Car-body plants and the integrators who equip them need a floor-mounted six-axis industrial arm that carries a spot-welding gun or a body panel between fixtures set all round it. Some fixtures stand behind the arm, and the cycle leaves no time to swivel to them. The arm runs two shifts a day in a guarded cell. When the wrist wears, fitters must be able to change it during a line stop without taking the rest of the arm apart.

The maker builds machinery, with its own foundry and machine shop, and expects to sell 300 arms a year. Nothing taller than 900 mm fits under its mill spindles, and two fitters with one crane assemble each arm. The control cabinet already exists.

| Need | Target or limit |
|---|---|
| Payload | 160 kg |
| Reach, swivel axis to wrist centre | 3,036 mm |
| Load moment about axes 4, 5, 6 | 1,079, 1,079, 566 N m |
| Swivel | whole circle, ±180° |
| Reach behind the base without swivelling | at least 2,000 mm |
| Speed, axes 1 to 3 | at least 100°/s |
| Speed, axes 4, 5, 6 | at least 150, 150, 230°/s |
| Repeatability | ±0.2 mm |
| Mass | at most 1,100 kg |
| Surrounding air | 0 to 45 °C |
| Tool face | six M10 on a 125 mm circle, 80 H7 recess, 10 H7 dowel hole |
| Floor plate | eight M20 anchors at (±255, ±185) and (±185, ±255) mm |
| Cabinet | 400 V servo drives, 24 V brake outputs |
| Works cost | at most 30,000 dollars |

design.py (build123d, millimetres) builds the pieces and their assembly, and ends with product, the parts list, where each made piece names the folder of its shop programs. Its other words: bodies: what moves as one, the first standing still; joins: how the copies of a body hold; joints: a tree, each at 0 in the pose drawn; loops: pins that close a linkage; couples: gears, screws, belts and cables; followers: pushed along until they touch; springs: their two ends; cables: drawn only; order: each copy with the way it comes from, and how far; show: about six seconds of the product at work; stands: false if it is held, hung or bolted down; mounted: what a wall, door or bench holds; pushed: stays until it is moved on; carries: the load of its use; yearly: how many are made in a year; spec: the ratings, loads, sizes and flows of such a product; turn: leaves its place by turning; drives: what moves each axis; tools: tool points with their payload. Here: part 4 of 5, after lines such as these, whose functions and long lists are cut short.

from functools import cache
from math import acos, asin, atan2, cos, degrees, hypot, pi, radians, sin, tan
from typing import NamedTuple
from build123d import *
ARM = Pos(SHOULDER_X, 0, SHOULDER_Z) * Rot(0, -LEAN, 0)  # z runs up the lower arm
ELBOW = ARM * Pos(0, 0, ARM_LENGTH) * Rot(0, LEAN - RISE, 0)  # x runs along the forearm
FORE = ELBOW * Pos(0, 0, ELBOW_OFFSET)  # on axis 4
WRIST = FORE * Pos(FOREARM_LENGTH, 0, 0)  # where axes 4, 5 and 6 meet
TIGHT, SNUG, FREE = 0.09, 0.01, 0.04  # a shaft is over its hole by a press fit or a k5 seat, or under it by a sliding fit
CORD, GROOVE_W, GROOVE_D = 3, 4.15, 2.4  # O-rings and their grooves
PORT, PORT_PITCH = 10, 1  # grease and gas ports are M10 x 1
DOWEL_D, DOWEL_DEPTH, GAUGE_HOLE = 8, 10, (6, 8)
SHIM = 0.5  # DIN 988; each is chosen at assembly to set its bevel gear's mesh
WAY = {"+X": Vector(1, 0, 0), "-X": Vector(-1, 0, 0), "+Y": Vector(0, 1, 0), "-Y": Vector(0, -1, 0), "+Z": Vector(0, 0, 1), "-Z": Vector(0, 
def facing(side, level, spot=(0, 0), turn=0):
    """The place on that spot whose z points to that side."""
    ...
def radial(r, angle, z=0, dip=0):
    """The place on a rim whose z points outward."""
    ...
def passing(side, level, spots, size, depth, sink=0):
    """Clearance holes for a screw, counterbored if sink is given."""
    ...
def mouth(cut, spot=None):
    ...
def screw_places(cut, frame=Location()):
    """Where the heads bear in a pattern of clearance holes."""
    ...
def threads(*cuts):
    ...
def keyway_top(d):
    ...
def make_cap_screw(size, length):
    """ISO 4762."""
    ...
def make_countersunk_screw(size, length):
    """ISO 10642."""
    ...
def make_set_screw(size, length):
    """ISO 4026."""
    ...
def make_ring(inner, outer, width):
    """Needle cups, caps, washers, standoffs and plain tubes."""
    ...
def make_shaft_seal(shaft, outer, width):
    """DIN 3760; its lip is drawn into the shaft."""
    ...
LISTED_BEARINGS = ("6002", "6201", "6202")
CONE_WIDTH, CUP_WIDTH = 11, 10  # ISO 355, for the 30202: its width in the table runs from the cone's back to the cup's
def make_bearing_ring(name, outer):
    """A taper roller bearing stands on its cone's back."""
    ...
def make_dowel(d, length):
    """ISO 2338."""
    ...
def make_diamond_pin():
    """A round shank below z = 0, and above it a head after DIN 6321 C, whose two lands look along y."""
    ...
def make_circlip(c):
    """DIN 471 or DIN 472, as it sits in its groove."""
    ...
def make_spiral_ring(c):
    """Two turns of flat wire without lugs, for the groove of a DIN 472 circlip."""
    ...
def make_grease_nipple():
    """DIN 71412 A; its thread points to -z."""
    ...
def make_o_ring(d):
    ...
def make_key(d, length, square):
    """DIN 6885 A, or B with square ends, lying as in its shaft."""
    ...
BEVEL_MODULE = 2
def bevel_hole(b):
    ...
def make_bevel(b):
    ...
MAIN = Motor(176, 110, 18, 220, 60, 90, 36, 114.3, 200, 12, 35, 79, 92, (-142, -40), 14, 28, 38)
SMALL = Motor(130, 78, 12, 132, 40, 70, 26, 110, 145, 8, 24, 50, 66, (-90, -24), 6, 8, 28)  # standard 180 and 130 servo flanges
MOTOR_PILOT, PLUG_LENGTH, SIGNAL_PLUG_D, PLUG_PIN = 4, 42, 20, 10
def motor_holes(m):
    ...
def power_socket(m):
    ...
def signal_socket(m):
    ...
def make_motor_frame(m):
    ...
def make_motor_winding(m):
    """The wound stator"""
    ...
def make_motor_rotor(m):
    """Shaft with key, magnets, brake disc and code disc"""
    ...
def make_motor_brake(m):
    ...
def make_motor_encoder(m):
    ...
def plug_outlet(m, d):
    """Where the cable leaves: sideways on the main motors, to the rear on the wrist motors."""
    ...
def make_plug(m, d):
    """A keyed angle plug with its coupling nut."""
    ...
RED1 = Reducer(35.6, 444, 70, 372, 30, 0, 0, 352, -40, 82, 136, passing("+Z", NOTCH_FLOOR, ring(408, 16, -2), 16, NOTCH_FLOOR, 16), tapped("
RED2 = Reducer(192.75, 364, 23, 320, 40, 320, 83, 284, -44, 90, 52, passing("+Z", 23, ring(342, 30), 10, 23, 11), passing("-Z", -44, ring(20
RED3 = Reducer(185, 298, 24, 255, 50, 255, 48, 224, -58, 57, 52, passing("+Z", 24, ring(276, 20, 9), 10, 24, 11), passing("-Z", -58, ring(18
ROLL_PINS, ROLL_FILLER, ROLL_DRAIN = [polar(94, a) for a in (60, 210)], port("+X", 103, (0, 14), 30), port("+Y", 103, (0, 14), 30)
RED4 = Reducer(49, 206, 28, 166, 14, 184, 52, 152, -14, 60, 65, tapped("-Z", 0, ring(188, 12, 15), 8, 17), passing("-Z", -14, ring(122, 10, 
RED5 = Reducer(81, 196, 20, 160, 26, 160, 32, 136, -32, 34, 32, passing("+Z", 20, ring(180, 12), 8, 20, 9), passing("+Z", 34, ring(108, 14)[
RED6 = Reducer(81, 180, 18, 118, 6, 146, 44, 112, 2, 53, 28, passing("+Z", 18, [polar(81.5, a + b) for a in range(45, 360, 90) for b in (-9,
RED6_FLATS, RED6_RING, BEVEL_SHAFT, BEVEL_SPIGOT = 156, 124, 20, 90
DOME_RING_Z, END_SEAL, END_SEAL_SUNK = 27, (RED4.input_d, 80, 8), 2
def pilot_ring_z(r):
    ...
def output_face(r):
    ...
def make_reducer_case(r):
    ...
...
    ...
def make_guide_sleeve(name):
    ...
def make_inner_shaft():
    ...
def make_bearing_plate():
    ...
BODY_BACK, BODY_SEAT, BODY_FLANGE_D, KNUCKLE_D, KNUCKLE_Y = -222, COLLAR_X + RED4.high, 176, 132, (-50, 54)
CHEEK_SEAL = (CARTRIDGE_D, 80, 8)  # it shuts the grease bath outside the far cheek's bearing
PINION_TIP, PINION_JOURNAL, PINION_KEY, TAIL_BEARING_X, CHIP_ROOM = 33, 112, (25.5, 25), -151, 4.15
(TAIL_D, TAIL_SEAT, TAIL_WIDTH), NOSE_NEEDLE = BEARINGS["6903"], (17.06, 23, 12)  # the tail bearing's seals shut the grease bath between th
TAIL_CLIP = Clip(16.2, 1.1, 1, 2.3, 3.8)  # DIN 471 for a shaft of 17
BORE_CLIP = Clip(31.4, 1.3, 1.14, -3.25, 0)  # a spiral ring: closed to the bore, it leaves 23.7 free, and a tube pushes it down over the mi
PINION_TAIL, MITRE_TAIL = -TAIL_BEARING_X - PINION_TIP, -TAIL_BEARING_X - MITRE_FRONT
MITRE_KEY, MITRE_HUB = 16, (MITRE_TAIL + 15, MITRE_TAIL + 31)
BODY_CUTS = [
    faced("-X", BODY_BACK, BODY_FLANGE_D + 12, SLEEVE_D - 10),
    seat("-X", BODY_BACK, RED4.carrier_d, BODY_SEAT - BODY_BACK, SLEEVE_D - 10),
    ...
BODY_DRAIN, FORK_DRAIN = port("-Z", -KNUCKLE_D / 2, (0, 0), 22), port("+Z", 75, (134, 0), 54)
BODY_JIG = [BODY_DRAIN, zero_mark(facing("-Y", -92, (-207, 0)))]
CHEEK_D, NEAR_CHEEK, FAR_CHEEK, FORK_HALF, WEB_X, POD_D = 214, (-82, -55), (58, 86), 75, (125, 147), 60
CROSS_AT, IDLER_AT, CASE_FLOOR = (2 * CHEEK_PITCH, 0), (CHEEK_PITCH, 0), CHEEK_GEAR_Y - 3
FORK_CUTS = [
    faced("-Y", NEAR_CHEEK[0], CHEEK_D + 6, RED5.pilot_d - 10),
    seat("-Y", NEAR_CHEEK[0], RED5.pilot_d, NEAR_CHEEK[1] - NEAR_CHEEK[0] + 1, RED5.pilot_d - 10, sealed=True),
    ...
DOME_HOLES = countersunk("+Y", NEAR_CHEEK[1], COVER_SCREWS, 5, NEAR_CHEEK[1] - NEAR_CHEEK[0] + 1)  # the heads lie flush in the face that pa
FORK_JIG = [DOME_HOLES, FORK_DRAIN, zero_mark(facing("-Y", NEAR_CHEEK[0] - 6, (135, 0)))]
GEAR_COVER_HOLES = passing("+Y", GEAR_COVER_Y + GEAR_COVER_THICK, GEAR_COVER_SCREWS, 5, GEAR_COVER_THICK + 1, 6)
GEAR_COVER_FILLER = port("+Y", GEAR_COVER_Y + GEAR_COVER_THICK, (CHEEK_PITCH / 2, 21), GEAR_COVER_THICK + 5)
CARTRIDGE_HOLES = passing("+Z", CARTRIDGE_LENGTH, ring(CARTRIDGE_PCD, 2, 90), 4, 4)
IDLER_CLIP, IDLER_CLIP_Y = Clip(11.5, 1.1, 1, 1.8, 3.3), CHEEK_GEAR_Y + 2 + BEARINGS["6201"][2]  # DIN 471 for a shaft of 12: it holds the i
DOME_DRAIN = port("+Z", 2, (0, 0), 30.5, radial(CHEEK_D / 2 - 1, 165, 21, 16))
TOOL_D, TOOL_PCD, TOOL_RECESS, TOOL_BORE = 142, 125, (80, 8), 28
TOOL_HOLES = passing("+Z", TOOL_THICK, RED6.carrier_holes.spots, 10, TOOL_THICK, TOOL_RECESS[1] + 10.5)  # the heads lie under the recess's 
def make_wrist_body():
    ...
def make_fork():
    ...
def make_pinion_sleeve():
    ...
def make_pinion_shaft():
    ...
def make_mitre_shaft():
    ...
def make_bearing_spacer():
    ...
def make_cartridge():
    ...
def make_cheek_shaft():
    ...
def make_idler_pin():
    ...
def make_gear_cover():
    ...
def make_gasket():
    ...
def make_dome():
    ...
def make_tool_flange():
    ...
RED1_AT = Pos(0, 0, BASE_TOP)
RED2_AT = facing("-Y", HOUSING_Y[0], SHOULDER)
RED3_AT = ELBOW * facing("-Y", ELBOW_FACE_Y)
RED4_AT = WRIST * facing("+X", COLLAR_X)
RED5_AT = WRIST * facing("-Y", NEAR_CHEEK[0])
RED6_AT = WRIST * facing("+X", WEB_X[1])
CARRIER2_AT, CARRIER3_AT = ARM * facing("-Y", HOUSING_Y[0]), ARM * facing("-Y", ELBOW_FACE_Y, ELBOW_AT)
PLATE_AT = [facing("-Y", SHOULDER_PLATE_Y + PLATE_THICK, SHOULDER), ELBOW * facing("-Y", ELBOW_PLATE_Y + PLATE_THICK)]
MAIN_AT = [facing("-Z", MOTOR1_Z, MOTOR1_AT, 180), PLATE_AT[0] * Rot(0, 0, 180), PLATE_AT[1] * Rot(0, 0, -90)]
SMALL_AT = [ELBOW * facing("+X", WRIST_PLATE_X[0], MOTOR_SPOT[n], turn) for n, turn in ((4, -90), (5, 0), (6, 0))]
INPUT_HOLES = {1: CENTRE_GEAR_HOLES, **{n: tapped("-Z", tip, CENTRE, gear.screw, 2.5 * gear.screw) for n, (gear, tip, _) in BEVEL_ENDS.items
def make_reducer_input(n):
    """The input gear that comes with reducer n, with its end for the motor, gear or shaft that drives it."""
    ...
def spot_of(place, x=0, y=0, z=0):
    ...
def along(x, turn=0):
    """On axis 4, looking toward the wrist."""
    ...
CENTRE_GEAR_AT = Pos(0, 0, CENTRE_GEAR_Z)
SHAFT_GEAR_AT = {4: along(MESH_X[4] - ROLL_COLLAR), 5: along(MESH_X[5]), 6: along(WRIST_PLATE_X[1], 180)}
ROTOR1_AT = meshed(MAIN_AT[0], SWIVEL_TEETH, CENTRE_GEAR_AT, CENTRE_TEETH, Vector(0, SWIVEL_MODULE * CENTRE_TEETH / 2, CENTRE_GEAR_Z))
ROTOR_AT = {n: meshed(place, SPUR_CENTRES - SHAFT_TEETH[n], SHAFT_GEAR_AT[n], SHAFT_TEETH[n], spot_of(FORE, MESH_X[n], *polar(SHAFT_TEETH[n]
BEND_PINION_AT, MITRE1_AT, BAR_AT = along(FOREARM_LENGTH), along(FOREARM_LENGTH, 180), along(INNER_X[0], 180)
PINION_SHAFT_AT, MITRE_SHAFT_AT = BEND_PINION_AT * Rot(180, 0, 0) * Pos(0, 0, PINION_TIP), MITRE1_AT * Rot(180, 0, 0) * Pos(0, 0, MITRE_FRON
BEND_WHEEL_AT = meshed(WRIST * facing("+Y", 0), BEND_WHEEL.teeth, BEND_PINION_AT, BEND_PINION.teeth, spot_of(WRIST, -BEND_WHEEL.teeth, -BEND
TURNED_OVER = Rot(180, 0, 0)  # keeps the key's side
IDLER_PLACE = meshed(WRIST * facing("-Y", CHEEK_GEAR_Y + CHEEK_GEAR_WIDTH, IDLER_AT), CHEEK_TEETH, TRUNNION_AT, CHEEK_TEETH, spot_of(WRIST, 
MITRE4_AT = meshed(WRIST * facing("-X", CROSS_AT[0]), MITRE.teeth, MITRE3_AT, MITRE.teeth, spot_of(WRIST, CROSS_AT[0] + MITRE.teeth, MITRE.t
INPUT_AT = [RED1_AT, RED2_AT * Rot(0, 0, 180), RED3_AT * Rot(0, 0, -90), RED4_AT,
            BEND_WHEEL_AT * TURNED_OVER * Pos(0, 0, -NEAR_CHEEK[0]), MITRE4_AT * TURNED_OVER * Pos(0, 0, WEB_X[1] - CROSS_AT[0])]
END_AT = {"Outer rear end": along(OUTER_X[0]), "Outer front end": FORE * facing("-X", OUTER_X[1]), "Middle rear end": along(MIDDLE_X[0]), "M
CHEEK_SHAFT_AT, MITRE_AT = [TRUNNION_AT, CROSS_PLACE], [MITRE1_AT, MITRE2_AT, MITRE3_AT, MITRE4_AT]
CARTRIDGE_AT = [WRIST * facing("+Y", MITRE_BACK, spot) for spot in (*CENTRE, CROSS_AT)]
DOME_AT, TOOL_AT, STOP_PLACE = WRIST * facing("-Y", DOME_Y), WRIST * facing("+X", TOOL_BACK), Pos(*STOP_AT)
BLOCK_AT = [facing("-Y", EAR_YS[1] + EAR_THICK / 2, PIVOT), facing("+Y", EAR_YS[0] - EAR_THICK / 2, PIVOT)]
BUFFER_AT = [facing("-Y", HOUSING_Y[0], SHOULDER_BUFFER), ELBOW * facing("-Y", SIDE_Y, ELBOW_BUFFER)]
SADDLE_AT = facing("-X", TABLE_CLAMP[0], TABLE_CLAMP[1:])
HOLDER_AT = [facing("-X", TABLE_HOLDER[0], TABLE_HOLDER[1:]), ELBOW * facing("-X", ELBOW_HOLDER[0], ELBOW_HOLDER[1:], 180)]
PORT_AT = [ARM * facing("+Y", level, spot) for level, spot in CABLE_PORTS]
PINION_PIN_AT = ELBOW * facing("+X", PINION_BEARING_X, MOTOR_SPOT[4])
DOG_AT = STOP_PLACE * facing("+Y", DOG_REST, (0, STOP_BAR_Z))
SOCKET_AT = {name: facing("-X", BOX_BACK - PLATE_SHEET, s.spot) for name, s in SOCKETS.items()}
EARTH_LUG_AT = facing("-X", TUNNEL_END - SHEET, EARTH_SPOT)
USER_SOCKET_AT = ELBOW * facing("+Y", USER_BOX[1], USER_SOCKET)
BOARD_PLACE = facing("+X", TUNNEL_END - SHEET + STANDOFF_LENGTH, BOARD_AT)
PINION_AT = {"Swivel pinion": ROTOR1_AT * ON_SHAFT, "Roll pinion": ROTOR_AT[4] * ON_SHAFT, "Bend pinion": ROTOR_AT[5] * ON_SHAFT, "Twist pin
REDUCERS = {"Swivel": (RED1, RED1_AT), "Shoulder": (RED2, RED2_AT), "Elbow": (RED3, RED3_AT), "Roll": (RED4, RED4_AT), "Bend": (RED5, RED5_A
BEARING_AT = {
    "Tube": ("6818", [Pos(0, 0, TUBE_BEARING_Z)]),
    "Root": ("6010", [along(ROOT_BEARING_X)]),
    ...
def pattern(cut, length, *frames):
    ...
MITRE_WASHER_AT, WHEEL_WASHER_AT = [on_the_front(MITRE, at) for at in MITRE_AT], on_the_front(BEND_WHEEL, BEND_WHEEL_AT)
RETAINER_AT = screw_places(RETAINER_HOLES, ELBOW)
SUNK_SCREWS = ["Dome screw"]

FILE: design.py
SCREWS = {  # size, length, places
    "Box screw": pattern(BOX_HOLES, 12),
    "Connector plate screw": pattern(PLATE_HOLES, 10),
    "Earth screw": pattern(EARTH_HOLE, 12),
    "Socket screw": (4, 10, [place for name, s in SOCKETS.items() for place in screw_places(socket_holes(s), SOCKET_AT[name])]),
    "Battery cover screw": pattern(BATTERY_HOLES, 12),
    "Stop screw": pattern(STOP_HOLES, 25, STOP_PLACE),
    "Board screw": pattern(passing("+Z", BOARD_THICK, BOARD_HOLES, 3, BOARD_THICK), 6, BOARD_PLACE),
    "Swivel case screw": pattern(RED1.case_holes, 50, RED1_AT),
    "Centre gear screw": pattern(CENTRE_GEAR_CUTS[0], 35, CENTRE_GEAR_AT),
    "Turntable bolt": pattern(TURNTABLE_HOLES, 100),
    "Main motor screw": pattern(motor_holes(MAIN), 35, *MAIN_AT),
    "Motor plate screw": pattern(MOTOR_PLATE_HOLES, 25, *PLATE_AT),
    "Shoulder case screw": pattern(RED2.case_holes, 30, RED2_AT),
    "Shoulder bolt": pattern(RED2.carrier_holes, 140, CARRIER2_AT),
    "Pivot block screw": pattern(BLOCK_HOLES, 45, *BLOCK_AT),
    "Buffer screw": pattern(BUFFER_HOLE, 50, *BUFFER_AT),
    "Clamp screw": pattern(SADDLE_HOLES, 12, SADDLE_AT),
    "Holder screw": pattern(HOLDER_HOLES, 60, *HOLDER_AT),
    "Conduit screw": pattern(CONDUIT_FLANGE_HOLES, 20, *PORT_AT),
    "Elbow case screw": pattern(RED3.case_holes, 30, RED3_AT),
    "Elbow bolt": pattern(RED3.carrier_holes, 120, CARRIER3_AT),
    "Guard screw": pattern(GUARD_HOLES, 12, ELBOW),
    "Panel screw": pattern(PANEL_HOLES, 12, ELBOW),
    "Wrist plate screw": pattern(WRIST_PLATE_HOLES, 25, ELBOW),
    "Wrist motor screw": pattern(motor_holes(SMALL), 25, *SMALL_AT),
    "Forearm screw": pattern(FOREARM_HOLES, 35, FORE),
    "Collar screw": pattern(COLLAR_HOLES, 45, FORE),
    "Roll bolt": pattern(RED4.carrier_holes, 80, RED4_AT),
    "Bend case screw": pattern(RED5.case_holes, 25, RED5_AT),
    "Bend bolt": pattern(RED5.carrier_holes, 70, RED5_AT),
    "Dome screw": pattern(DOME_HOLES, 55, WRIST),
    "Retainer screw": (RETAINER_HOLES.size, 8, [at * Pos(0, 0, RETAINER_WASHER[2]) for at in RETAINER_AT]),
    "Mitre screw": (MITRE.screw, 16, [at * Pos(0, 0, END_WASHER[MITRE.screw][2]) for at in MITRE_WASHER_AT]),
    "Bevel wheel screw": (BEND_WHEEL.screw, 20, [WHEEL_WASHER_AT * Pos(0, 0, END_WASHER[BEND_WHEEL.screw][2])]),
    "Cartridge screw": pattern(CARTRIDGE_HOLES, 8, *CARTRIDGE_AT),
    "Gear cover screw": pattern(GEAR_COVER_HOLES, 12, WRIST),
    "Twist case screw": pattern(RED6.case_holes, 20, RED6_AT),
    "Flange screw": pattern(TOOL_HOLES, 25, TOOL_AT),
}


def clocking(centre, place):
    """Turns a diamond pin's place until one of its relieved sides looks at the pilot or dowel that centres the joint."""
    x, y, _ = (place.inverse() * centre).position
    return place * Rot(0, 0, degrees(atan2(y, x)))


def keyed_end(name):
    d, middle, length = SHAFT_ENDS[name].key
    return d, length, False, [END_AT[name] * Pos(0, 0, middle)]


KEYS = {  # shaft, length, whether its ends are square, places
    "Roll gear key": keyed_end("Outer rear end"),
    "Middle shaft key": keyed_end("Middle rear end"),
    "Bevel pinion key": (MIDDLE_D, PINION_KEY[1], False, [PINION_SHAFT_AT * Pos(0, 0, PINION_KEY[0])]),
    "Twist gear key": (INNER_D, BAR_KEY[1], False, [BAR_AT * Pos(0, 0, BAR_KEY[0])]),
    "Mitre key": (INNER_D, MITRE_KEY, True, [MITRE_SHAFT_AT * Pos(0, 0, MITRE_KEY / 2), *[place * Pos(0, 0, MITRE_FRONT + MITRE_KEY / 2) for place in (*CHEEK_SHAFT_AT, MITRE4_AT * TURNED_OVER)]]),
    "Bevel wheel key": (BEVEL_SHAFT, 20, True, [BEND_WHEEL_AT * TURNED_OVER * Pos(0, 0, BEND_WHEEL.back - 10)]),
}
SQUEEZED = GROOVE_D / 2
RINGS = {  # bore, places
    **{f"{name} pilot ring": (RED6_RING, [at * Pos(0, 0, SQUEEZED)]) if r is RED6 else (r.pilot_d - 5, [at * Pos(0, 0, pilot_ring_z(r))]) for name, (r, at) in REDUCERS.items() if r is not RED4},
    **{f"{name} face ring": (r.face_ring, [at * Pos(0, 0, r.low + SQUEEZED if r is RED5 else r.high - SQUEEZED)]) for name, (r, at) in REDUCERS.items()},
    "Dome ring": (RED5.body_d - 5, [RED5_AT * Pos(0, 0, DOME_RING_Z)]),
    "Motor plate ring": (PLATE_PILOT_D - 5, [at * Pos(0, 0, PLATE_RING_Z) for at in PLATE_AT]),
    "Bearing plate ring": (ROOT_PLATE_D - 5, [along(ROOT_PLATE_X + ROOT_RING_Z)]),
    "Main motor ring": (round(MAIN.pilot + 4), [at * Pos(0, 0, -SQUEEZED) for at in MAIN_AT]),
    "Wrist motor ring": (SMALL.pilot + 4, [at * Pos(0, 0, -SQUEEZED) for at in SMALL_AT]),
}
PLUG_DEPTH = 8
NIPPLES = {"swivel": mouth(TABLE_FILLER), "shoulder": PLATE_AT[0] * mouth(PLATE_FILLER), "elbow": PLATE_AT[1] * mouth(PLATE_FILLER), "gearbox": ELBOW * mouth(GEARBOX_FILLER),
           "roll": RED4_AT * mouth(ROLL_FILLER), "wrist": WRIST * mouth(GEAR_COVER_FILLER)}
PLUGS = {name: at * Pos(0, 0, -sunk) for name, at, sunk in (
    ("swivel", mouth(BASE_DRAIN), 3), ("shoulder", ARM * mouth(GREASE_HOLES[0]), 0), ("elbow", ARM * mouth(GREASE_HOLES[1]), 0), ("gearbox", ELBOW * mouth(GEARBOX_DRAIN), 0.5),
    ("roll", RED4_AT * mouth(ROLL_DRAIN), 0.5), ("knuckle", WRIST * mouth(BODY_DRAIN), 0.5), ("dome", DOME_AT * mouth(DOME_DRAIN), 3.5), ("fork", WRIST * mouth(FORK_DRAIN), 0))}
CARRIER_AT = {**{name: at for name, (_, at) in REDUCERS.items()}, "Shoulder": CARRIER2_AT, "Elbow": CARRIER3_AT}
# A pilot or one round dowel centres each joint, and a diamond pin clocks it. Each is listed with the piece that it is pressed into, and its middle, with z pointing out of that piece
PLATE_PIN_AT = [ELBOW * facing("-X", GEARBOX_X[0], spot) for spot in WRIST_PLATE_DOWELS]
FOREARM_PIN_AT = [FORE * facing("+X", GEARBOX_X[1], spot) for spot in FOREARM_PINS]
ROLL_PIN_AT = [RED4_AT * Pos(*spot) for spot in ROLL_PINS]
DOWELS = {"plate 1": ("Elbow housing", PLATE_PIN_AT[0]), "forearm 1": ("Elbow housing", FOREARM_PIN_AT[0]), "Roll case": ("Forearm", ROLL_PIN_AT[0])}
DIAMOND_PINS = {
    "plate 2": ("Elbow housing", clocking(*PLATE_PIN_AT)),
    "forearm 2": ("Elbow housing", clocking(*FOREARM_PIN_AT)),
    "collar": ("Forearm", clocking(*ROLL_PIN_AT)),
    **{f"{name} case": (piece, clocking(at, at * Pos(*r.case_pin))) for (name, (r, at)), piece in zip(REDUCERS.items(), ("Base", "Turntable", "Elbow housing", "Forearm", "Fork", "Fork")) if r is not RED4},
    **{f"{name} carrier": (piece, clocking(CARRIER_AT[name], CARRIER_AT[name] * facing("+Z" if r is RED5 else "-Z", output_face(r), r.carrier_pin)))
       for (name, (r, _)), piece in zip(REDUCERS.items(), ("Turntable", "Lower arm", "Lower arm", "Wrist body", "Wrist body", "Tool flange"))},
}
PINS = {name: (f"{kind}-{k}", *seated) for kind, table in (("Dowel", DOWELS), ("Diamond pin", DIAMOND_PINS)) for k, (name, seated) in enumerate(table.items(), 1)}
SHIMS = {  # shaft, outside, places
    "Mitre shim": (INNER_D, 21, [at * Pos(0, 0, -MITRE_BACK) for at in MITRE_AT]),
    "Bevel wheel shim": (BEVEL_SHAFT, 28, [BEND_WHEEL_AT * Pos(0, 0, -WHEEL_BACK)]),
    "Bevel pinion shim": (MIDDLE_D, 42, [BEND_PINION_AT * Pos(0, 0, -PINION_BACK)]),
}


def shims(name):
    d, outside, places = SHIMS[name]
    return [place * make_ring(d + 0.1, outside, SHIM) for place in places]


def screws(name):
    size, length, places = SCREWS[name]
    return [place * (make_countersunk_screw if name in SUNK_SCREWS else make_cap_screw)(size, length) for place in places]


def keys(name):
    *size, places = KEYS[name]
    return [place * make_key(*size) for place in places]


def rings(name):
    return [place * make_o_ring(RINGS[name][0]) for place in RINGS[name][1]]


def races(name, outer):
    return [place * make_bearing_ring(BEARING_AT[name][0], outer) for place in BEARING_AT[name][1]]


def on_the_key(at, shaft, z, length):
    """Where a set screw stands whose tip bears on the key."""
    return at * facing("+X", keyway_top(shaft) - 0.3 + length, (0, z))


SET_SCREW_AT = {
    **{name: on_the_key(at, GEARS[name].shaft, GEARS[name].set_screw, SET_SCREW) for name, at in (*PINION_AT.items(), ("Twist gear", SHAFT_GEAR_AT[6]), ("Roll gear", SHAFT_GEAR_AT[4]))},
    "Bevel pinion": on_the_key(BEND_PINION_AT, BEND_PINION.shaft, BEND_PINION.screw_z, BEND_PINION.screw),
}
STOP_LOCK_AT = STOP_PLACE * facing("-X", (FREE - STOP_BAR_D) / 2 - STOP_LOCK_SCREW[1], STOP_LOCK.spots[0])
RING_LOCK_AT = [STOP_PLACE * facing("+X", STOP_RING[1] / 2 - RING_SHIFT + RING_SCREW[1], spot) for spot in RING_LOCK.spots]
PIN_LOCK_AT = ARM * PIN_LOCK_PLANE * radial(PIN_GROOVE[0] / 2 + PIN_LOCK_SCREW[1], PIN_LOCK_ANGLE)


if __name__ == "__main__":
    assembly = Compound(children=[
        Pos() * make_base(),  # Base-1
        Pos(0, 0, TUBE_FOOT) * make_cable_tube(),  # Cable tube-1
        Pos(0, 0, TUBE_TOP) * make_grommet(TUBE_BORE, 62),  # Tube grommet-1
        STOP_PLACE * make_stop_frame(),  # Stop frame-1
        STOP_PLACE * facing("+Y", -STOP_SIZE[1] / 2, (0, STOP_BAR_Z)) * make_stop_bar(),  # Stop bar-1

        STOP_PLACE * Pos(0, DOG_REST, STOP_FLOOR + DOG_PLAY) * make_stop_dog(),  # Stop dog-1
        DOG_AT * Pos(0, 0, -DOG_BUSH[2] / 2) * make_ring(*DOG_BUSH),  # Dog bush-1
        *[STOP_PLACE * facing(side, y, (-RING_SHIFT, STOP_BAR_Z)) * make_stop_ring() for side, y in (("+Y", -STOP_GAP), ("-Y", STOP_GAP))],  # Stop ring
        STOP_LOCK_AT * make_set_screw(*STOP_LOCK_SCREW),  # Stop set screw-1
        *[at * make_set_screw(*RING_SCREW) for at in RING_LOCK_AT],  # Ring set screw
        Pos() * make_cable_entry(),  # Cable entry-1
        EARTH_LUG_AT * make_earth_lug(),  # Earth lug-1
        EARTH_LUG_AT * Pos(0, 0, LUG_THICK) * make_ring(*LOCK_WASHER),  # Lock washer-1
        *[facing("+X", BOX_BACK + SHEET, spot) * make_clinch_nut() for spot in PLATE_SCREWS],  # Clinch nut
        Pos() * make_box_frame(),  # Box frame-1
        Pos() * make_box_wrap(),  # Box wrap-1
        Pos() * make_connector_plate(),  # Connector plate-1
        SOCKET_AT["Harness socket"] * make_harness_socket(SOCKETS["Harness socket"]),  # Harness socket-1
        SOCKET_AT["Wrist power socket"] * make_harness_socket(SOCKETS["Wrist power socket"]),  # Wrist power socket-1
        SOCKET_AT["Signal socket"] * make_harness_socket(SOCKETS["Signal socket"]),  # Signal socket-1
        Pos() * make_battery_cover(),  # Battery cover-1
        *[facing("+X", TUNNEL_END - SHEET, spot) * make_ring(3, STANDOFF_D, STANDOFF_LENGTH) for spot in STANDOFF_SPOTS],  # Standoff
        BOARD_PLACE * make_backup_board(),  # Backup board-1
        RED1_AT * make_reducer_case(RED1),  # Swivel reducer case-1
        RED1_AT * make_reducer_carrier(RED1),  # Swivel reducer carrier-1
        INPUT_AT[0] * make_reducer_input(1),  # Swivel reducer input-1
        CENTRE_GEAR_AT * make_centre_gear(),  # Centre gear-1
        PINION_AT["Swivel pinion"] * gear_part("Swivel pinion"),  # Swivel pinion-1
        Pos() * make_turntable(),  # Turntable-1
        Pos(0, 0, STEP_HIGH[1]) * TURNED_OVER * make_shaft_seal(*TUBE_SEAL),  # Tube seal-1
        *[at * make_motor_frame(MAIN) for at in MAIN_AT],  # Main motor frame
        *[at * make_motor_winding(MAIN) for at in MAIN_AT],  # Main motor winding
        *[at * make_motor_rotor(MAIN) for at in (ROTOR1_AT, *MAIN_AT[1:])],  # Main motor rotor
        *[at * make_motor_brake(MAIN) for at in MAIN_AT],  # Main motor brake
        *[at * make_motor_encoder(MAIN) for at in MAIN_AT],  # Main motor encoder
        *[at * power_socket(MAIN) * make_plug(MAIN, MAIN.plug) for at in MAIN_AT],  # Main power plug
        *[at * signal_socket(MAIN) * make_plug(MAIN, SIGNAL_PLUG_D) for at in MAIN_AT],  # Main signal plug
        *[at * make_motor_plate() for at in PLATE_AT],  # Motor plate
        *[at * Pos(0, 0, PLATE_THICK - INPUT_SEAL[2]) * make_shaft_seal(*INPUT_SEAL) for at in PLATE_AT],  # Input seal
        RED2_AT * make_reducer_case(RED2),  # Shoulder reducer case-1
        CARRIER2_AT * make_reducer_carrier(RED2),  # Shoulder reducer carrier-1
        INPUT_AT[1] * make_reducer_input(2),  # Shoulder reducer input-1
        *[at * make_buffer() for at in BUFFER_AT],  # Buffer
        SADDLE_AT * make_harness_clamp(),  # Harness clamp-1
        SADDLE_AT * make_clamp_insert(),  # Clamp insert-1
        *[at * make_conduit_holder() for at in HOLDER_AT],  # Conduit holder
        *[at * make_pivot_block() for at in BLOCK_AT],  # Pivot block
        facing("+Y", SPRING_Y - PIVOT_PIN.outside[-1][1] / 2, PIVOT) * make_pivot_pin(),  # Pivot pin-1
        SPRING * make_spring_rod(),  # Gas spring rod-1
        SPRING * make_spring_cylinder(),  # Gas spring cylinder-1
        SPRING * mouth(GAS_PORT) * Pos(0, 0, -0.5) * make_set_screw(PORT, 11),  # Charging valve-1
        SPRING * make_bellows(),  # Bellows-1
        SPRING * facing("-Z", BELLOWS_Z[1] + 2) * make_band_clamp(CYLINDER_D),  # Band clamp-1
        SPRING * facing("+Z", BELLOWS_Z[0] - 2) * make_band_clamp(COLLAR_D),  # Rod band clamp-1
        ARM * make_lower_arm(),  # Lower arm-1
        ARM * facing("+Y", CLEVIS_Y[0] - PIN_CAP, PIN_AT) * make_clevis_pin(),  # Clevis pin-1
        PIN_LOCK_AT * make_set_screw(*PIN_LOCK_SCREW),  # Pin set screw-1
        *[at * make_grommet(PORT_D) for at in PORT_AT],  # Grommet
        *[at * make_conduit_flange() for at in PORT_AT],  # Conduit flange
        RED3_AT * make_reducer_case(RED3),  # Elbow reducer case-1
        CARRIER3_AT * make_reducer_carrier(RED3),  # Elbow reducer carrier-1
        INPUT_AT[2] * make_reducer_input(3),  # Elbow reducer input-1
        ELBOW * make_elbow_housing(),  # Elbow housing-1
        ELBOW * facing("-Y", SIDE_Y + 26, SIGHT_AT) * make_ring(0, SIGHT_D, 8),  # Sealing cap-1
        ELBOW * make_motor_guard(),  # Motor guard-1
        ELBOW * facing("-X", USER_BACK, USER_ENTRY) * make_grommet(USER_ENTRY_D, LEADS["user"][0]),  # User grommet-1
        ELBOW * make_user_panel(),  # User panel-1
        USER_SOCKET_AT * make_user_socket(),  # User socket-1
        ELBOW * make_wrist_motor_plate(),  # Wrist motor plate-1
        *[at * make_ring(*RETAINER_WASHER) for at in RETAINER_AT],  # Retainer washer
        *[at * Pos(0, 0, -DOWEL_DEPTH) * make_dowel(DOWEL_D, 2 * DOWEL_DEPTH) for _, at in DOWELS.values()],  # Dowel
        *[at * make_diamond_pin() for _, at in DIAMOND_PINS.values()],  # Diamond pin
        *[at * make_motor_frame(SMALL) for at in SMALL_AT],  # Wrist motor frame
        *[at * make_motor_winding(SMALL) for at in SMALL_AT],  # Wrist motor winding
        *[at * make_motor_rotor(SMALL) for at in ROTOR_AT.values()],  # Wrist motor rotor
        *[at * make_motor_brake(SMALL) for at in SMALL_AT],  # Wrist motor brake
        *[at * make_motor_encoder(SMALL) for at in SMALL_AT],  # Wrist motor encoder
        *[at * power_socket(SMALL) * make_plug(SMALL, SMALL.plug) for at in SMALL_AT],  # Wrist power plug
        *[at * signal_socket(SMALL) * make_plug(SMALL, SIGNAL_PLUG_D) for at in SMALL_AT],  # Wrist signal plug
        PINION_AT["Roll pinion"] * gear_part("Roll pinion"),  # Roll pinion-1
        PINION_PIN_AT * make_pinion_pin(),  # Pinion pin-1
        PINION_AT["Bend pinion"] * gear_part("Bend pinion"),  # Bend pinion-1
        PINION_AT["Twist pinion"] * gear_part("Twist pinion"),  # Twist pinion-1
        *[at * make_set_screw(SET_SCREW, SET_SCREW) for at in SET_SCREW_AT.values()],  # Set screw
        SHAFT_GEAR_AT[4] * gear_part("Roll gear"),  # Roll gear-1
        along(MESH_X[4] - ROLL_CLIP.thick) * make_circlip(ROLL_CLIP),  # Gear circlip-1
        SHAFT_GEAR_AT[5] * gear_part("Bend gear"),  # Bend gear-1
        along(MESH_X[5] - GEAR_CLIP.thick) * make_circlip(GEAR_CLIP),  # Circlip-1
        SHAFT_GEAR_AT[6] * gear_part("Twist gear"),  # Twist gear-1
        along(ROOT_PLATE_X) * make_bearing_plate(),  # Bearing plate-1
        along(ROOT_BEARING_X - ROOT_CLIP.thick) * make_circlip(ROOT_CLIP),  # Root circlip-1
        along(ROOT_SEAL_X) * TURNED_OVER * make_shaft_seal(*ROOT_SEAL),  # Root seal-1
        along(SEAL_SLEEVE_X) * make_ring(*SEAL_SLEEVE),  # Seal sleeve-1
        FORE * make_forearm(),  # Forearm-1
        END_AT["Outer rear end"] * make_shaft_end("Outer rear end"),  # Outer rear end-1
        *[along(x) * make_tube(OUTER_TUBE) for x in (OUTER_TUBE.start, GUIDE_X + GUIDE_HALF)],  # Outer tube
        along(GUIDE_X) * make_guide_sleeve("Outer guide sleeve"),  # Outer guide sleeve-1
        END_AT["Outer front end"] * make_shaft_end("Outer front end"),  # Outer front end-1
        END_AT["Middle rear end"] * make_shaft_end("Middle rear end"),  # Middle rear end-1
        *[along(x) * make_tube(MIDDLE_TUBE) for x in (MIDDLE_TUBE.start, GUIDE_X + GUIDE_HALF)],  # Middle tube
        along(GUIDE_X) * make_guide_sleeve("Middle guide sleeve"),  # Middle guide sleeve-1
        END_AT["Middle front end"] * make_shaft_end("Middle front end"),  # Middle front end-1
        along(GUIDE_X - MIDDLE_GUIDE[2] / 2) * make_ring(*MIDDLE_GUIDE),  # Middle guide bearing-1
        along(GUIDE_X - GUIDE_RACE[2] / 2) * make_ring(*GUIDE_RACE),  # Guide race-1
        along(GUIDE_X - INNER_GUIDE[2] / 2) * make_ring(*INNER_GUIDE),  # Inner guide bearing-1
        *[END_AT[name] * Pos(0, 0, z) * make_ring(*NEEDLE) for name, z in (("Middle rear end", 0), ("Middle front end", FRONT_NEEDLE_Z))],  # Needle bearing
        BAR_AT * make_inner_shaft(),  # Inner shaft-1
        RED4_AT * make_reducer_case(RED4),  # Roll reducer case-1
        RED4_AT * make_reducer_carrier(RED4),  # Roll reducer carrier-1
        INPUT_AT[3] * make_reducer_input(4),  # Roll reducer input-1
        *[RED4_AT * facing(side, z) * make_shaft_seal(*END_SEAL) for side, z in (("+Z", RED4.low + END_SEAL_SUNK), ("-Z", RED4.high - END_SEAL_SUNK))],  # End seal
        WRIST * make_wrist_body(),  # Wrist body-1
        WRIST * facing("-Y", KNUCKLE_Y[1]) * make_shaft_seal(*CHEEK_SEAL),  # Cheek seal-1
        WRIST * facing("+X", BODY_SEAT) * make_pinion_sleeve(),  # Pinion sleeve-1
        PINION_SHAFT_AT * make_pinion_shaft(),  # Pinion shaft-1
        PINION_SHAFT_AT * make_ring(*NOSE_NEEDLE),  # Nose bearing-1
        PINION_SHAFT_AT * Pos(0, 0, PINION_TAIL + TAIL_WIDTH) * make_spiral_ring(BORE_CLIP),  # Bore circlip-1
        MITRE_SHAFT_AT * make_mitre_shaft(),  # Mitre shaft-1
        MITRE_SHAFT_AT * Pos(0, 0, MITRE_TAIL - TAIL_CLIP.thick) * make_circlip(TAIL_CLIP),  # Tail circlip-1
        BEND_PINION_AT * make_bevel(BEND_PINION),  # Bevel pinion-1
        BEND_WHEEL_AT * make_bevel(BEND_WHEEL),  # Bevel wheel-1
        RED5_AT * make_reducer_case(RED5),  # Bend reducer case-1
        RED5_AT * make_reducer_carrier(RED5),  # Bend reducer carrier-1
        INPUT_AT[4] * make_reducer_input(5),  # Bend reducer input-1
        DOME_AT * make_dome(),  # Dome-1
        WRIST * make_fork(),  # Fork-1
        *[at * make_bevel(MITRE) for at in MITRE_AT],  # Mitre gear
        *[at * make_ring(*END_WASHER[MITRE.screw]) for at in MITRE_WASHER_AT],  # Mitre washer
        WHEEL_WASHER_AT * make_ring(*END_WASHER[BEND_WHEEL.screw]),  # Bevel wheel washer-1
        *shims("Mitre shim"),  # Mitre shim
        *shims("Bevel wheel shim"),  # Bevel wheel shim
        *shims("Bevel pinion shim"),  # Bevel pinion shim
        *[at * Pos(0, 0, MITRE_BACK + CONE_WIDTH) * make_bearing_spacer() for at in CHEEK_SHAFT_AT],  # Bearing spacer
        *[at * make_cartridge() for at in CARTRIDGE_AT],  # Cartridge
        *[at * Pos(0, 0, MITRE_FRONT) * make_cheek_shaft() for at in CHEEK_SHAFT_AT],  # Cheek shaft
        WRIST * facing("+Y", FAR_CHEEK[0], IDLER_AT) * make_idler_pin(),  # Idler pin-1
        IDLER_PLACE * gear_part("Idler"),  # Idler-1
        WRIST * facing("+Y", IDLER_CLIP_Y, IDLER_AT) * make_circlip(IDLER_CLIP),  # Idler circlip-1
        WRIST * make_gasket(),  # Gasket-1
        WRIST * make_gear_cover(),  # Gear cover-1
        RED6_AT * make_reducer_case(RED6),  # Twist reducer case-1
        RED6_AT * make_reducer_carrier(RED6),  # Twist reducer carrier-1
        INPUT_AT[5] * make_reducer_input(6),  # Twist reducer input-1
        TOOL_AT * make_tool_flange(),  # Tool flange-1
        TOOL_AT * Pos(0, 0, 5) * make_ring(0, TOOL_BORE, 7),  # Flange cap-1
        *[at * make_set_screw(PORT, PLUG_DEPTH) for at in PLUGS.values()],  # Grease plug
        *[at * make_grease_nipple() for at in NIPPLES.values()],  # Grease nipple
        *races("Tube", False),  # Tube bearing inner ring
        *races("Tube", True),  # Tube bearing outer ring
        *races("Root", False),  # Root bearing inner ring
        *races("Root", True),  # Root bearing outer ring
        *races("Gear", False),  # Gear bearing inner ring
        *races("Gear", True),  # Gear bearing outer ring
        *races("Pinion", False),  # Pinion bearing inner ring
        *races("Pinion", True),  # Pinion bearing outer ring
        *races("Sleeve", False),  # Sleeve bearing inner ring
        *races("Sleeve", True),  # Sleeve bearing outer ring
        *races("Shaft", False),  # Shaft bearing inner ring
        *races("Shaft", True),  # Shaft bearing outer ring
        *races("Tail", False),  # Tail bearing inner ring
        *races("Tail", True),  # Tail bearing outer ring
        *races("Cartridge", False),  # Cartridge bearing inner ring
        *races("Cartridge", True),  # Cartridge bearing outer ring
        *races("Cheek", False),  # Cheek bearing inner ring
        *races("Cheek", True),  # Cheek bearing outer ring
        *races("Idler", False),  # Idler bearing inner ring
        *races("Idler", True),  # Idler bearing outer ring
        *keys("Roll gear key"),  # Roll gear key
        *keys("Bevel pinion key"),  # Bevel pinion key
        *keys("Bevel wheel key"),  # Bevel wheel key
        *keys("Middle shaft key"),  # Middle shaft key
        *keys("Twist gear key"),  # Twist gear key
        *keys("Mitre key"),  # Mitre key
        *rings("Swivel pilot ring"),  # Swivel pilot ring
        *rings("Swivel face ring"),  # Swivel face ring
        *rings("Shoulder pilot ring"),  # Shoulder pilot ring
        *rings("Shoulder face ring"),  # Shoulder face ring
        *rings("Elbow pilot ring"),  # Elbow pilot ring
        *rings("Elbow face ring"),  # Elbow face ring
        *rings("Roll face ring"),  # Roll face ring
        *rings("Bend pilot ring"),  # Bend pilot ring
        *rings("Bend face ring"),  # Bend face ring
        *rings("Twist pilot ring"),  # Twist pilot ring
        *rings("Twist face ring"),  # Twist face ring
        *rings("Dome ring"),  # Dome ring
        *rings("Motor plate ring"),  # Motor plate ring
        *rings("Bearing plate ring"),  # Bearing plate ring
        *rings("Main motor ring"),  # Main motor ring
        *rings("Wrist motor ring"),  # Wrist motor ring
        *screws("Box screw"),  # Box screw
        *screws("Connector plate screw"),  # Connector plate screw
        *screws("Earth screw"),  # Earth screw
        *screws("Socket screw"),  # Socket screw
        *screws("Battery cover screw"),  # Battery cover screw
        *screws("Stop screw"),  # Stop screw
        *screws("Board screw"),  # Board screw
        *screws("Swivel case screw"),  # Swivel case screw
        *screws("Centre gear screw"),  # Centre gear screw
        *screws("Turntable bolt"),  # Turntable bolt
        *screws("Main motor screw"),  # Main motor screw
        *screws("Motor plate screw"),  # Motor plate screw
        *screws("Shoulder case screw"),  # Shoulder case screw
        *screws("Shoulder bolt"),  # Shoulder bolt
        *screws("Pivot block screw"),  # Pivot block screw
        *screws("Buffer screw"),  # Buffer screw
        *screws("Clamp screw"),  # Clamp screw
        *screws("Holder screw"),  # Holder screw
        *screws("Conduit screw"),  # Conduit screw
        *screws("Elbow case screw"),  # Elbow case screw
        *screws("Elbow bolt"),  # Elbow bolt
        *screws("Guard screw"),  # Guard screw
        *screws("Panel screw"),  # Panel screw
        *screws("Wrist plate screw"),  # Wrist plate screw
        *screws("Wrist motor screw"),  # Wrist motor screw
        *screws("Forearm screw"),  # Forearm screw
        *screws("Collar screw"),  # Collar screw
        *screws("Retainer screw"),  # Retainer screw
        *screws("Mitre screw"),  # Mitre screw
        *screws("Bevel wheel screw"),  # Bevel wheel screw
        *screws("Roll bolt"),  # Roll bolt
        *screws("Bend case screw"),  # Bend case screw
        *screws("Bend bolt"),  # Bend bolt
        *screws("Dome screw"),  # Dome screw
        *screws("Cartridge screw"),  # Cartridge screw
        *screws("Gear cover screw"),  # Gear cover screw
        *screws("Twist case screw"),  # Twist case screw
        *screws("Flange screw"),  # Flange screw
    ])


# ------------------------------------------------------------------ the product
WHITE, DARK = "#e6e6e3 paint", "#3a3a3c paint"
IRON, GEAR_STEEL, SHAFT_STEEL, ALUMINIUM, SHEET_STEEL = "ductile iron", "case-hardening steel 16MnCr5", "structural steel S355", "aluminium 6061-T6", "steel DC01"


def xyz(vector):
    return [round(c, 4) for c in Vector(vector)]


def toward(place, way=(0, 0, 1)):
    return xyz(spot_of(place, *way) - place.position)


def made(material, finish, *names, **more):
    return {name: {"folder": name.lower().replace(" ", "_"), "material": material, "finish": finish, **more} for name in names}


def tapped_in(name, material, finish, cuts):
    return made(material, finish, name, threads=threads(*[c for c in cuts if c.kind == "tapped"]))


def bought(what, finish, material="steel", grams=0, **more):
    return {"bought": what, "finish": finish, "material": material, **({"grams": grams} if grams else {}), **more}


def motor_parts(kind, what, *grams):
    looks = {"frame": DARK, "winding": "copper", "rotor": "steel", "brake": DARK, "encoder": DARK}
    return {f"{kind} motor {part}": bought(f"AC servo motor {what}, absolute encoder, PTC thermal protector, FKM shaft seal", finish, grams=g) for (part, finish), g in zip(looks.items(), grams)}

def reducer_parts(name, rated, slow, moment, finish, *grams):
    """Rated is the catalogue's torque for 6,000 hours at 15 rpm, slow the same at 5 rpm; starts and stops may take 2.5 times rated."""
    r, n = REDUCERS[name][0], list(REDUCERS).index(name) + 1
    what = f"{'closed ' * (r is RED4)}cycloidal reducer {r.ratio}:1, {rated} N m at 15 rpm, {slow} at 5 rpm, {2.5 * rated:.0f} peak, with seals and main bearings for {moment} N m"
    holes = {"case": [r.case_holes] + [ROLL_FILLER, ROLL_DRAIN] * (r is RED4), "carrier": [r.carrier_holes], "input": [INPUT_HOLES[n]] if n in INPUT_HOLES else []}
    return {f"{name} reducer {part}": bought(what, finish if part == "case" else "blackened steel", grams=g, threads=threads(*[c for c in cuts if c.kind == "tapped"])) for (part, cuts), g in zip(holes.items(), grams)}


def port_fitting(what, finish, length, **more):
    return bought(what, finish, threads=[{"male": True, "d": PORT, "pitch": PORT_PITCH, "from": [0, 0, 0], "to": [0, 0, -length]}], **more)


def numbered(piece, table, *names):
    return [f"{piece}-{list(table).index(name) + 1}" for name in names]


def dowels_in(*pieces):
    return [copy for copy, piece, _ in PINS.values() if piece in pieces]


def plugs(*names):
    return numbered("Grease plug", PLUGS, *names)


def nipples(*names):
    return numbered("Grease nipple", NIPPLES, *names)


def copies(name, count, first=1):
    return [f"{name}-{k}" for k in range(first, first + count)]


def one(*names):
    return [name if name[-1].isdigit() else name + "-1" for name in names]


def set_of(name, n=1, sets=1):
    """The nth of so many equal sets of these screws."""
    count = len(SCREWS[name][2]) // sets
    return copies(name, count, 1 + (n - 1) * count)


def stator(kind, n):
    return [f"{kind} motor {part}-{n}" for part in ("frame", "winding", "brake", "encoder")]


def motor_on_link(kind, n):
    return stator(kind, n) + [f"{kind} motor ring-{n}", f"{kind} power plug-{n}", f"{kind} signal plug-{n}"] + set_of(f"{kind} motor screw", n, 3)


def plate_on_link(n):
    return [f"Motor plate-{n}", f"Motor plate ring-{n}", f"Input seal-{n}", f"Grease nipple-{n + 1}", f"Buffer-{n}", f"Buffer screw-{n}", f"Conduit holder-{n}"] + set_of("Motor plate screw", n, 2) + set_of("Holder screw", n, 2)


def case_on_link(name):
    return one(f"{name} reducer case") + (set_of("Collar screw") if name == "Roll" else one(f"{name} pilot ring") + set_of(f"{name} case screw"))


def carrier_on_link(name, bolts):
    return one(f"{name} reducer carrier", f"{name} face ring") + set_of(bolts)


def mitre_on_shaft(n):
    return [f"Mitre {part}-{n}" for part in ("gear", "shim", "key", "washer", "screw")]


def inner(name, *numbers):
    return [f"{name} bearing inner ring-{n}" for n in numbers or [1]]


def outer(name, *numbers):
    return [f"{name} bearing outer ring-{n}" for n in numbers or [1]]


def bearing(name, n=1):
    return inner(name, n) + outer(name, n)


def hinge(name, on, place, limits=None):
    return {"name": name, "type": "hinge", "on": on, "moves": name, "at": xyz(place.position), "axis": toward(place), **({"range": limits} if limits else {})}


def axis(name, on, link, place, limits):
    return {**hinge(name, on, place, limits), "moves": link}


def geared(follows, drive, ratio, *between):
    return {"follows": follows, "drive": drive, "ratio": ratio, "between": one(*between)}


def reduced(follows, drive, sign=1):
    name = drive.capitalize()
    return {**geared(follows, drive, sign * REDUCERS[name][0].ratio, f"{name} reducer input", f"{name} reducer carrier"), "unit": True}


def drive(joint, kind, n, rated, peak, speed, **more):
    return {"joint": joint, "by": [f"{kind} motor frame-{n}", f"{kind} motor rotor-{n}"], "rated": rated, "peak": peak, "speed": speed, "brake": True, **more}


def put(names, place=None, side="+Z", travel=0):
    """One step of the assembly; the pieces come from that side of the place."""
    return {"put": [names] if isinstance(names, str) else names, **({"from": toward(place, WAY[side]), "travel": travel} if travel else {})}


def screw_in(name, n=1, sets=1):
    size, length, places = SCREWS[name]
    return put(set_of(name, n, sets), places[(n - 1) * len(places) // sets], "+Z", length + 2 * size)


def screw_in_beside(name):
    """Screws that are laid in from either side of the forearm."""
    size, length, places = SCREWS[name]
    sides = [1 if place.position.Y > 0 else -1 for place in places]
    return [{"put": [copy for copy, side in zip(set_of(name), sides) if side == way], "path": [toward(places[0], (0, 0, length + 4 * size)), [0, 130 * way, 0]]} for way in (-1, 1)]


def key_in(name, n=1):
    return put(f"{name}-{n}", KEYS[name][-1][n - 1], "+X", 10)


def stretched(name):
    return {"put": one(name), "in_place": "opened"}


def group(name, *steps):
    return {"group": name, "steps": list(steps)}


def reducer_unit(name):
    r, at = REDUCERS[name]
    pilot_ring = [] if r is RED4 else [put(f"{name} pilot ring-1", at, "-Z", 40) if r is RED6 else stretched(f"{name} pilot ring")]
    return [put(one(*[f"{name} reducer {part}" for part in ("case", "carrier", "input")])), put(f"{name} face ring-1", at, "-Z" if r is RED5 else "+Z", 10), *pilot_ring]


def lock(gear):
    return put(f"Set screw-{list(SET_SCREW_AT).index(gear) + 1}", SET_SCREW_AT[gear], "+Z", 15)


def dowel_in(name):
    copy, _, place = PINS[name]
    return put(copy, place, "+Z", 15)


def plug_in(name):
    return put(plugs(name), PLUGS[name], "+Z", 20)


def nipple_in(name):
    return put(nipples(name), NIPPLES[name], "+Z", 15)


def fit_mitre(n):
    """The shim goes on before the key, which slides in from the open end of its seat."""
    at = MITRE_AT[n - 1]
    return [put(f"Mitre shim-{n}", at, "+Z", 25), put(f"Mitre key-{n}", at, "+Z", 25), put(f"Mitre gear-{n}", at, "+Z", 25), put(f"Mitre washer-{n}", at, "+Z", 10), screw_in("Mitre screw", n, 4)]


def fit_motor(kind, n, pinion=None):
    m, at = (MAIN, MAIN_AT[n - 1]) if kind == "Main" else (SMALL, SMALL_AT[n - 1])
    unit = [put(stator(kind, n) + [f"{kind} motor rotor-{n}"]), put(f"{kind} motor ring-{n}", at, "+Z", m.out + 5)]
    if pinion:
        unit += [put(f"{pinion}-1", at, "+Z", m.out), lock(pinion)] + [put(bearing("Pinion"), at, "+Z", 20)] * (pinion == "Roll pinion")
    return [group(f"{kind} motor {n}", *unit), put(f"@{kind} motor {n}", at, "-Z", 125), screw_in(f"{kind} motor screw", n, 3)]


def fit_plugs(kind, n):
    at = (MAIN_AT if kind == "Main" else SMALL_AT)[n - 1]
    return {"put": [f"{kind} power plug-{n}", f"{kind} signal plug-{n}"], "path": [toward(at, (PLUG_PIN + 1, 0, 0)), toward(at, (0, 0, -120))]}


def fit_motor_plate(n):
    at = PLATE_AT[n - 1]
    return [group(f"motor plate {n}", put(f"Motor plate-{n}"), put(f"Input seal-{n}", at, "-Z", 30), stretched(f"Motor plate ring-{n}"), put(f"Grease nipple-{n + 1}", at, "-Z", 15)),
            put(f"@motor plate {n}", at, "-Z", 50), screw_in("Motor plate screw", n, 2)]


def fit_buffer_and_holder(n):
    return [put(f"Buffer-{n}", BUFFER_AT[n - 1], "+Z", 35), screw_in("Buffer screw", n, 2), put(f"Conduit holder-{n}", HOLDER_AT[n - 1], "+Z", 20), screw_in("Holder screw", n, 2)]


def weld_shaft(name, tube, *guides):
    """The guides go in once the sleeve's welds are cold, and the ends' welds lie half a metre from them."""
    return [put(f"{name} guide sleeve-1"), put(f"{name} tube-1", FORE, "-X", 20), put(f"{name} tube-2", FORE, "+X", 20), *[put(one(guide), FORE, "-X", tube.length + 60) for guide in guides],
            put(f"{name} rear end-1", FORE, "-X", 20), put(f"{name} front end-1", FORE, "+X", 20)]


def fit_cartridge(n):
    at = CHEEK_SHAFT_AT[n - 1]
    return [group(f"cartridge {n}", put(f"Cartridge-{n}"), put(bearing("Cartridge", 2 * n - 1), at, "-Z", 17), put(f"Bearing spacer-{n}", at, "+Z", 35), put(bearing("Cartridge", 2 * n), at, "+Z", 15),
                  put(f"Cheek shaft-{n}", at, "+Z", 65), *fit_mitre(n + 1)), put(f"@cartridge {n}", at, "+Z", 95), screw_in("Cartridge screw", n, 2)]


# ------------------------------------------------------------------ the harness's way
def via(body, frame, at, way, across=None):
    return body, frame * (Plane(at, x_dir=WAY[across], z_dir=way) if across else Plane(at, z_dir=way)).location


WORLD = Location()
(PORT1_Y, (PORT1_X, PORT1_Z)), (PORT2_Y, (PORT2_X, PORT2_Z)) = CABLE_PORTS
THROUGH_THE_ENTRY = [via("base", WORLD, (x, *ENTRY_AT), (1, 0, 0), "+Y") for x in (TUNNEL_END - 5, TUNNEL_END + ENTRY_THICK + 2)]


def through_clamp(body, at, width, high, way=-1):
    return [via(body, at, (0, end * way * (width / 2 + 2), high / 2), (0, way, 0), "-Z") for end in (-1, 1)]


IN_THE_HOLDER = [through_clamp(body, at, *HOLDER_SIZE[1:], way) for body, at, way in zip(("turntable", "forearm"), HOLDER_AT, (-1, 1))]
# the leads twist along the tube, between the cable entry and the turntable's clamp, which grip them all
UP_THE_BASE = [via("base", WORLD, (-90, -8, 48), (1, 0, 0), "+Y"),
               via("base", WORLD, (0, 0, TUBE_FOOT + 20), (0, 0, 1), "+Y"), via("base", WORLD, (0, 0, TUBE_TOP + 5), (0, 0, 1), "+X"), *through_clamp("turntable", SADDLE_AT, SADDLE_SIZE[1], SADDLE_ROOM[1])]
# Conduits of 1,000 at the shoulder and 1,150 at the elbow reach both ends of each range at a radius of 100 or more; the shoulder's arches clear over its housing. The points in them hold for this pose only
SHOULDER_LOOP = [IN_THE_HOLDER[0][1], via("turntable", WORLD, (-195, 45, 910), (-0.6, 0.8, 0.1), "+Z"), via("turntable", WORLD, (-150, 205, 915), (0.9, 0.4, 0), "+Z"),
                 via("lower arm", ARM, (PORT1_X, PORT1_Y + CONDUIT_FLANGE_LENGTH, PORT1_Z), (0, -1, 0), "+X")]
ELBOW_LOOP = [via("lower arm", ARM, (PORT2_X, PORT2_Y + CONDUIT_FLANGE_LENGTH, PORT2_Z), (0, 1, 0), "+X"), via("lower arm", ARM, (-55, 150, 605), (-0.6, 0.8, 0), "+X"),
              via("lower arm", ARM, (-285, 230, 705), (-0.6, -0.4, 0.6), "-X"), IN_THE_HOLDER[1][0]]
TO_THE_ELBOW = [IN_THE_HOLDER[0][0], *SHOULDER_LOOP, via("lower arm", ARM, (PORT1_X, PORT1_Y - 45, PORT1_Z), (0, -1, 0), "+X"),
                via("lower arm", ARM, (PORT1_X, -285, (PORT1_Z + PORT2_Z) / 2), (0, 0, 1), "+X"),
                via("lower arm", ARM, (PORT2_X, PORT2_Y - 28, PORT2_Z), (0, 1, 0), "+X"), *ELBOW_LOOP, IN_THE_HOLDER[1][1]]
BRANCHES = {  # from the bundle to the motor
    1: [via("turntable", WORLD, (30, 30, 640), (-1, 0.6, 0)), via("turntable", WORLD, (-110, 90, 640), (-1, 0.3, -0.2))],
    2: [via("turntable", WORLD, (85, 80, 645), (0, 1, 0.2)), via("turntable", WORLD, (125, 190, 700), (0.5, 1, 0))],
    3: [via("forearm", ELBOW, (-200, 10, 75), (0, 1, 0)), via("forearm", ELBOW, (-170, 160, -60), (0.3, 0.3, -1))],
    4: [],
    5: [via("forearm", ELBOW, (-170, 50, 190), (0, 1, 0.7))],
    6: [via("forearm", ELBOW, (-180, 50, 130), (0, 1, 0.2))],
    "user": [via("forearm", ELBOW, (-190, 60, 100), (0, 1, 0)), via("forearm", ELBOW, (-60, 170, 108), (1, 0, 0)), via("forearm", ELBOW, (48, 180, 114), (1, 0, 0)), via("forearm", ELBOW, (108, 180, 52), (0, 0, -1)),
             via("forearm", ELBOW, (106, 118, 0), (0, -1, 0)), via("forearm", ELBOW, (USER_BACK - 4, *USER_ENTRY), (1, 0, 0)),
             via("forearm", ELBOW, (USER_BACK + 14, *USER_ENTRY), (1, 0, 0))],
}


def waypoint(body, place, across=0, up=0, way=1):
    return [body, xyz(spot_of(place, across, up)), toward(place, (0, 0, way))]


def lead(name):
    d, (across, up), in_entry = LEADS[name]
    kind, _, number = name.partition(" ")
    n = int(number or 0)
    if n:
        m, at = (MAIN, MAIN_AT[n - 1]) if n <= 3 else (SMALL, SMALL_AT[n - 4])
        end = at * (power_socket(m) * plug_outlet(m, m.plug) if kind == "power" else signal_socket(m) * plug_outlet(m, SIGNAL_PLUG_D))
    else:
        end = USER_SOCKET_AT * facing("-Z", -12)
    trunk = UP_THE_BASE + TO_THE_ELBOW * (n not in (1, 2))
    socket = "Signal socket" if kind != "power" else "Harness socket" if n <= 3 else "Wrist power socket"
    through = [waypoint("base", SOCKET_AT[socket] * facing("-Z", -16), across / 2, up)]
    through += [waypoint(body, place, *in_entry) for body, place in THROUGH_THE_ENTRY]
    through += [waypoint(body, place, across, up) for body, place in trunk]
    through += [waypoint(body, place, 12 * (kind == "encoder")) for body, place in BRANCHES[n or "user"]]
    return {"d": d, "finish": "black rubber", "through": through + [waypoint("turntable" if n in (1, 2) else "forearm", end, way=-1)]}


def out_to_the_socket():
    """The way of the battery's lead through the cable entry to the signal socket."""
    y, z = (a + b for a, b in zip(ENTRY_AT, THIN_LEAD_SPOTS[0]))
    return [via("base", WORLD, at, (-1, 0, 0)) for at in ((TUNNEL_END + ENTRY_THICK + 2, y, z), (TUNNEL_END - 5, y, z), (BOX_BACK + 12, SOCKETS["Signal socket"].spot[0], 156))]


BATTERY_LEAD = [("base", BOARD_PLACE * facing("+Z", BOARD_THICK, BATTERY_PLUG)), via("base", WORLD, (TUNNEL_END + 62, -60, 118), (0, -1, 0)), *out_to_the_socket()]
EARTH_LEAD = [("base", EARTH_LUG_AT * facing("-X", -LUG_REACH, (0, 3.2))), via("base", WORLD, (TUNNEL_END - 36, -168, 72), (-1, 0, -0.4)), via("base", WORLD, (BOX_BACK + 12, SOCKETS["Harness socket"].spot[0], 78), (-1, 0, 0))]

product = {
    "name": "Hyundai HS160L six-axis industrial arm",
    "yearly": 300,
    "pieces": {
        **tapped_in("Base", IRON, WHITE, BASE_JIG + BASE_CUTS),
        **tapped_in("Turntable", IRON, WHITE, TURNTABLE_CUTS),
        **tapped_in("Lower arm", IRON, WHITE, [*ARM_JIG, PIN_LOCK, *ARM_CUTS]),
        **tapped_in("Elbow housing", IRON, WHITE, HOUSING_JIG + HOUSING_CUTS),
        **tapped_in("Wrist body", IRON, WHITE, BODY_CUTS + BODY_JIG),
        **tapped_in("Fork", IRON, WHITE, FORK_CUTS + FORK_JIG),
        **made("aluminium A356", WHITE, "Forearm"),
        **made(SHEET_STEEL, WHITE, "Box frame", "Box wrap", "Connector plate", "Battery cover", "Motor guard"),
        **made(SHEET_STEEL, "zinc steel", "Harness clamp"),
        **made(ALUMINIUM, WHITE, "Motor plate", "Wrist motor plate", "Dome"),
        **made(ALUMINIUM, DARK, "User panel", "Gear cover"),
        **made("steel C45", WHITE, "Pivot block"),
        **made("steel C45", DARK, "Stop frame"),
        **made("alloy steel 42CrMo4", WHITE, "Clevis pin"),
        **made("alloy steel 42CrMo4", "steel", "Pivot pin", "Idler pin", "Pinion pin", "Pinion shaft", "Stop bar"),
        **made("alloy steel 42CrMo4", "blackened steel", "Tool flange", "Stop dog"),
        **made("steel C45", "steel", "Bearing plate", "Pinion sleeve", "Cartridge", "Bearing spacer"),
        **made("hardened shaft steel", "steel", "Inner shaft"),
        **made("mild steel S235", "blackened steel", "Stop ring"),
        **made(GEAR_STEEL, "steel", "Centre gear", "Cheek shaft", "Mitre shaft", *GEARS),
        **made(SHAFT_STEEL, "steel", "Cable tube", "Outer tube", "Middle tube", *SHAFT_ENDS, *GUIDE_SLEEVES),
        **made("rubber NBR", "black rubber", "Gasket"),
        **made("rubber CR", "black rubber", "Bellows"),
        **made("FR4", "green", "Backup board"),
        **motor_parts("Main", "400 V, 5.5 kW, 35 N m at 1500 rpm, peak 88 N m, top speed 4000 rpm, 24 V brake 72 N m", 6500, 8600, 6500, 5000, 500),
        **motor_parts("Wrist", "400 V, 2.7 kW, 13 N m at 2000 rpm, peak 39 N m, top speed 4000 rpm, 24 V brake 19 N m", 2900, 2000, 2100, 2700, 300),
        **reducer_parts("Swivel", 3136, 4360, 20580, WHITE, 27000, 48000, 7000),
        **reducer_parts("Shoulder", 4900, 6810, 14000, WHITE, 21000, 50000, 2500),  # its bearings: the 11,000 of a 284 frame, scaled by the square to this one of 320
        **reducer_parts("Elbow", 3724, 5180, 7050, WHITE, 13000, 28000, 2500),
        **reducer_parts("Roll", 1000, 1390, 2700, WHITE, 5400, 7400, 1000),
        **reducer_parts("Bend", 880, 1220, 2150, WHITE, 3900, 6600, 500),
        **reducer_parts("Twist", 412, 573, 1660, "blackened steel", 3300, 3200, 350),
        **{f"Gas spring {part}": bought("gas spring, rod 56, stroke 172, 26 kN extended and 35 kN at 14.2 MPa compressed, with eye bushes", DARK, grams=g, threads=holes)
           for part, g, holes in (("rod", 7000, []), ("cylinder", 8000, threads(GAS_PORT)))},
        "Charging valve": port_fitting("nitrogen charging and bleed valve M10x1, with sealing plug", "blackened steel", 11),
        **{name: bought(f"bevel gear m{BEVEL_MODULE}, {b.teeth} teeth, case-hardened and lapped, with finished bore", "steel", threads=threads(bevel_hole(b)) if b.screw_z else [])
           for name, b in (("Bevel pinion", BEND_PINION), ("Bevel wheel", BEND_WHEEL), ("Mitre gear", MITRE))},
        **{f"{name} bearing {part} ring": {"bought": f"BEARING {size}"} if size in LISTED_BEARINGS else bought(f"taper roller bearing {size}" if name == "Cartridge" else f"ball bearing {size} 2RS", "steel")
           for name, (size, _) in BEARING_AT.items() for part in ("inner", "outer")},
        **{name: bought(what, "steel") for name, what in (("Needle bearing", "needle bearing HK1612"), ("Nose bearing", "needle bearing HK1712"), ("Inner guide bearing", "needle bearing HK1616 2RS"),
                                                        ("Middle guide bearing", "needle bearing HK3520 2RS"), ("Guide race", "needle bearing inner ring IR30x35x30"),
                                                        ("Seal sleeve", "inner ring IR50x55x20, hardened and plunge-ground for a shaft seal"))},
        "Dog bush": bought("wrapped bush ISO 3547 40 x 44 x 40, lined with PTFE", "steel"),
        **{name: bought(f"shim DIN 988 {d} x {outside} x {SHIM}", "steel") for name, (d, outside, _) in SHIMS.items()},
        **{name: bought(f"thick washer DIN 6340 M{b.screw}", "blackened steel") for name, b in (("Mitre washer", MITRE), ("Bevel wheel washer", BEND_WHEEL))},
        "Retainer washer": bought("wide washer ISO 7093 M4", "zinc steel"),
        **{name: bought("shaft seal DIN 3760 %d x %d x %d" % size, "black rubber", "rubber NBR") for name, size in (("Tube seal", TUBE_SEAL), ("Root seal", ROOT_SEAL), ("End seal", END_SEAL), ("Cheek seal", CHEEK_SEAL))},
        "Input seal": bought("shaft seal DIN 3760 %d x %d x %d FKM" % INPUT_SEAL, "black rubber", "rubber FKM"),
        "Sealing cap": bought("sealing cap EC 60 x 8", "black rubber", "rubber NBR"),
        "Flange cap": bought("sealing cap EC 28 x 7", "black rubber", "rubber NBR"),
        "Cable entry": bought("split cable entry grommet 40 x 96, with a gripping insert for each cable", "black rubber", "rubber EPDM"),
        "User grommet": bought("cable grommet 30 x 10", "black rubber", "rubber EPDM"),
        "Earth lug": bought("ring terminal M6, 6 mm2", "tin", "copper"),
        "Lock washer": bought("toothed lock washer DIN 6798 A M6", "zinc steel", "spring steel"),
        **{name: bought(f"circlip {size}", "blackened steel", "spring steel") for name, size in (("Circlip", "DIN 471 30 x 1.5"), ("Tail circlip", "DIN 471 17 x 1"), ("Idler circlip", "DIN 471 12 x 1"),
                                                                                               ("Gear circlip", "DIN 472 62 x 2"), ("Root circlip", "DIN 472 80 x 2.5"))},
        "Bore circlip": bought("spiral retaining ring for a bore of 30, two turns, without lugs", "blackened steel", "spring steel"),
        "Conduit holder": bought("split conduit holder NW 56, with a rubber star that grips each cable", "black plastic", "PA6"),
        "Conduit flange": bought("conduit flange NW 56, straight, four holes on 106", "black plastic", "PA6"),
        "Clinch nut": {"bought": "CLINCH M5"},
        "Stop set screw": {"bought": "ISO4026 M%dx%d" % STOP_LOCK_SCREW},
        "Ring set screw": {"bought": "ISO4026 M%dx%d" % RING_SCREW},
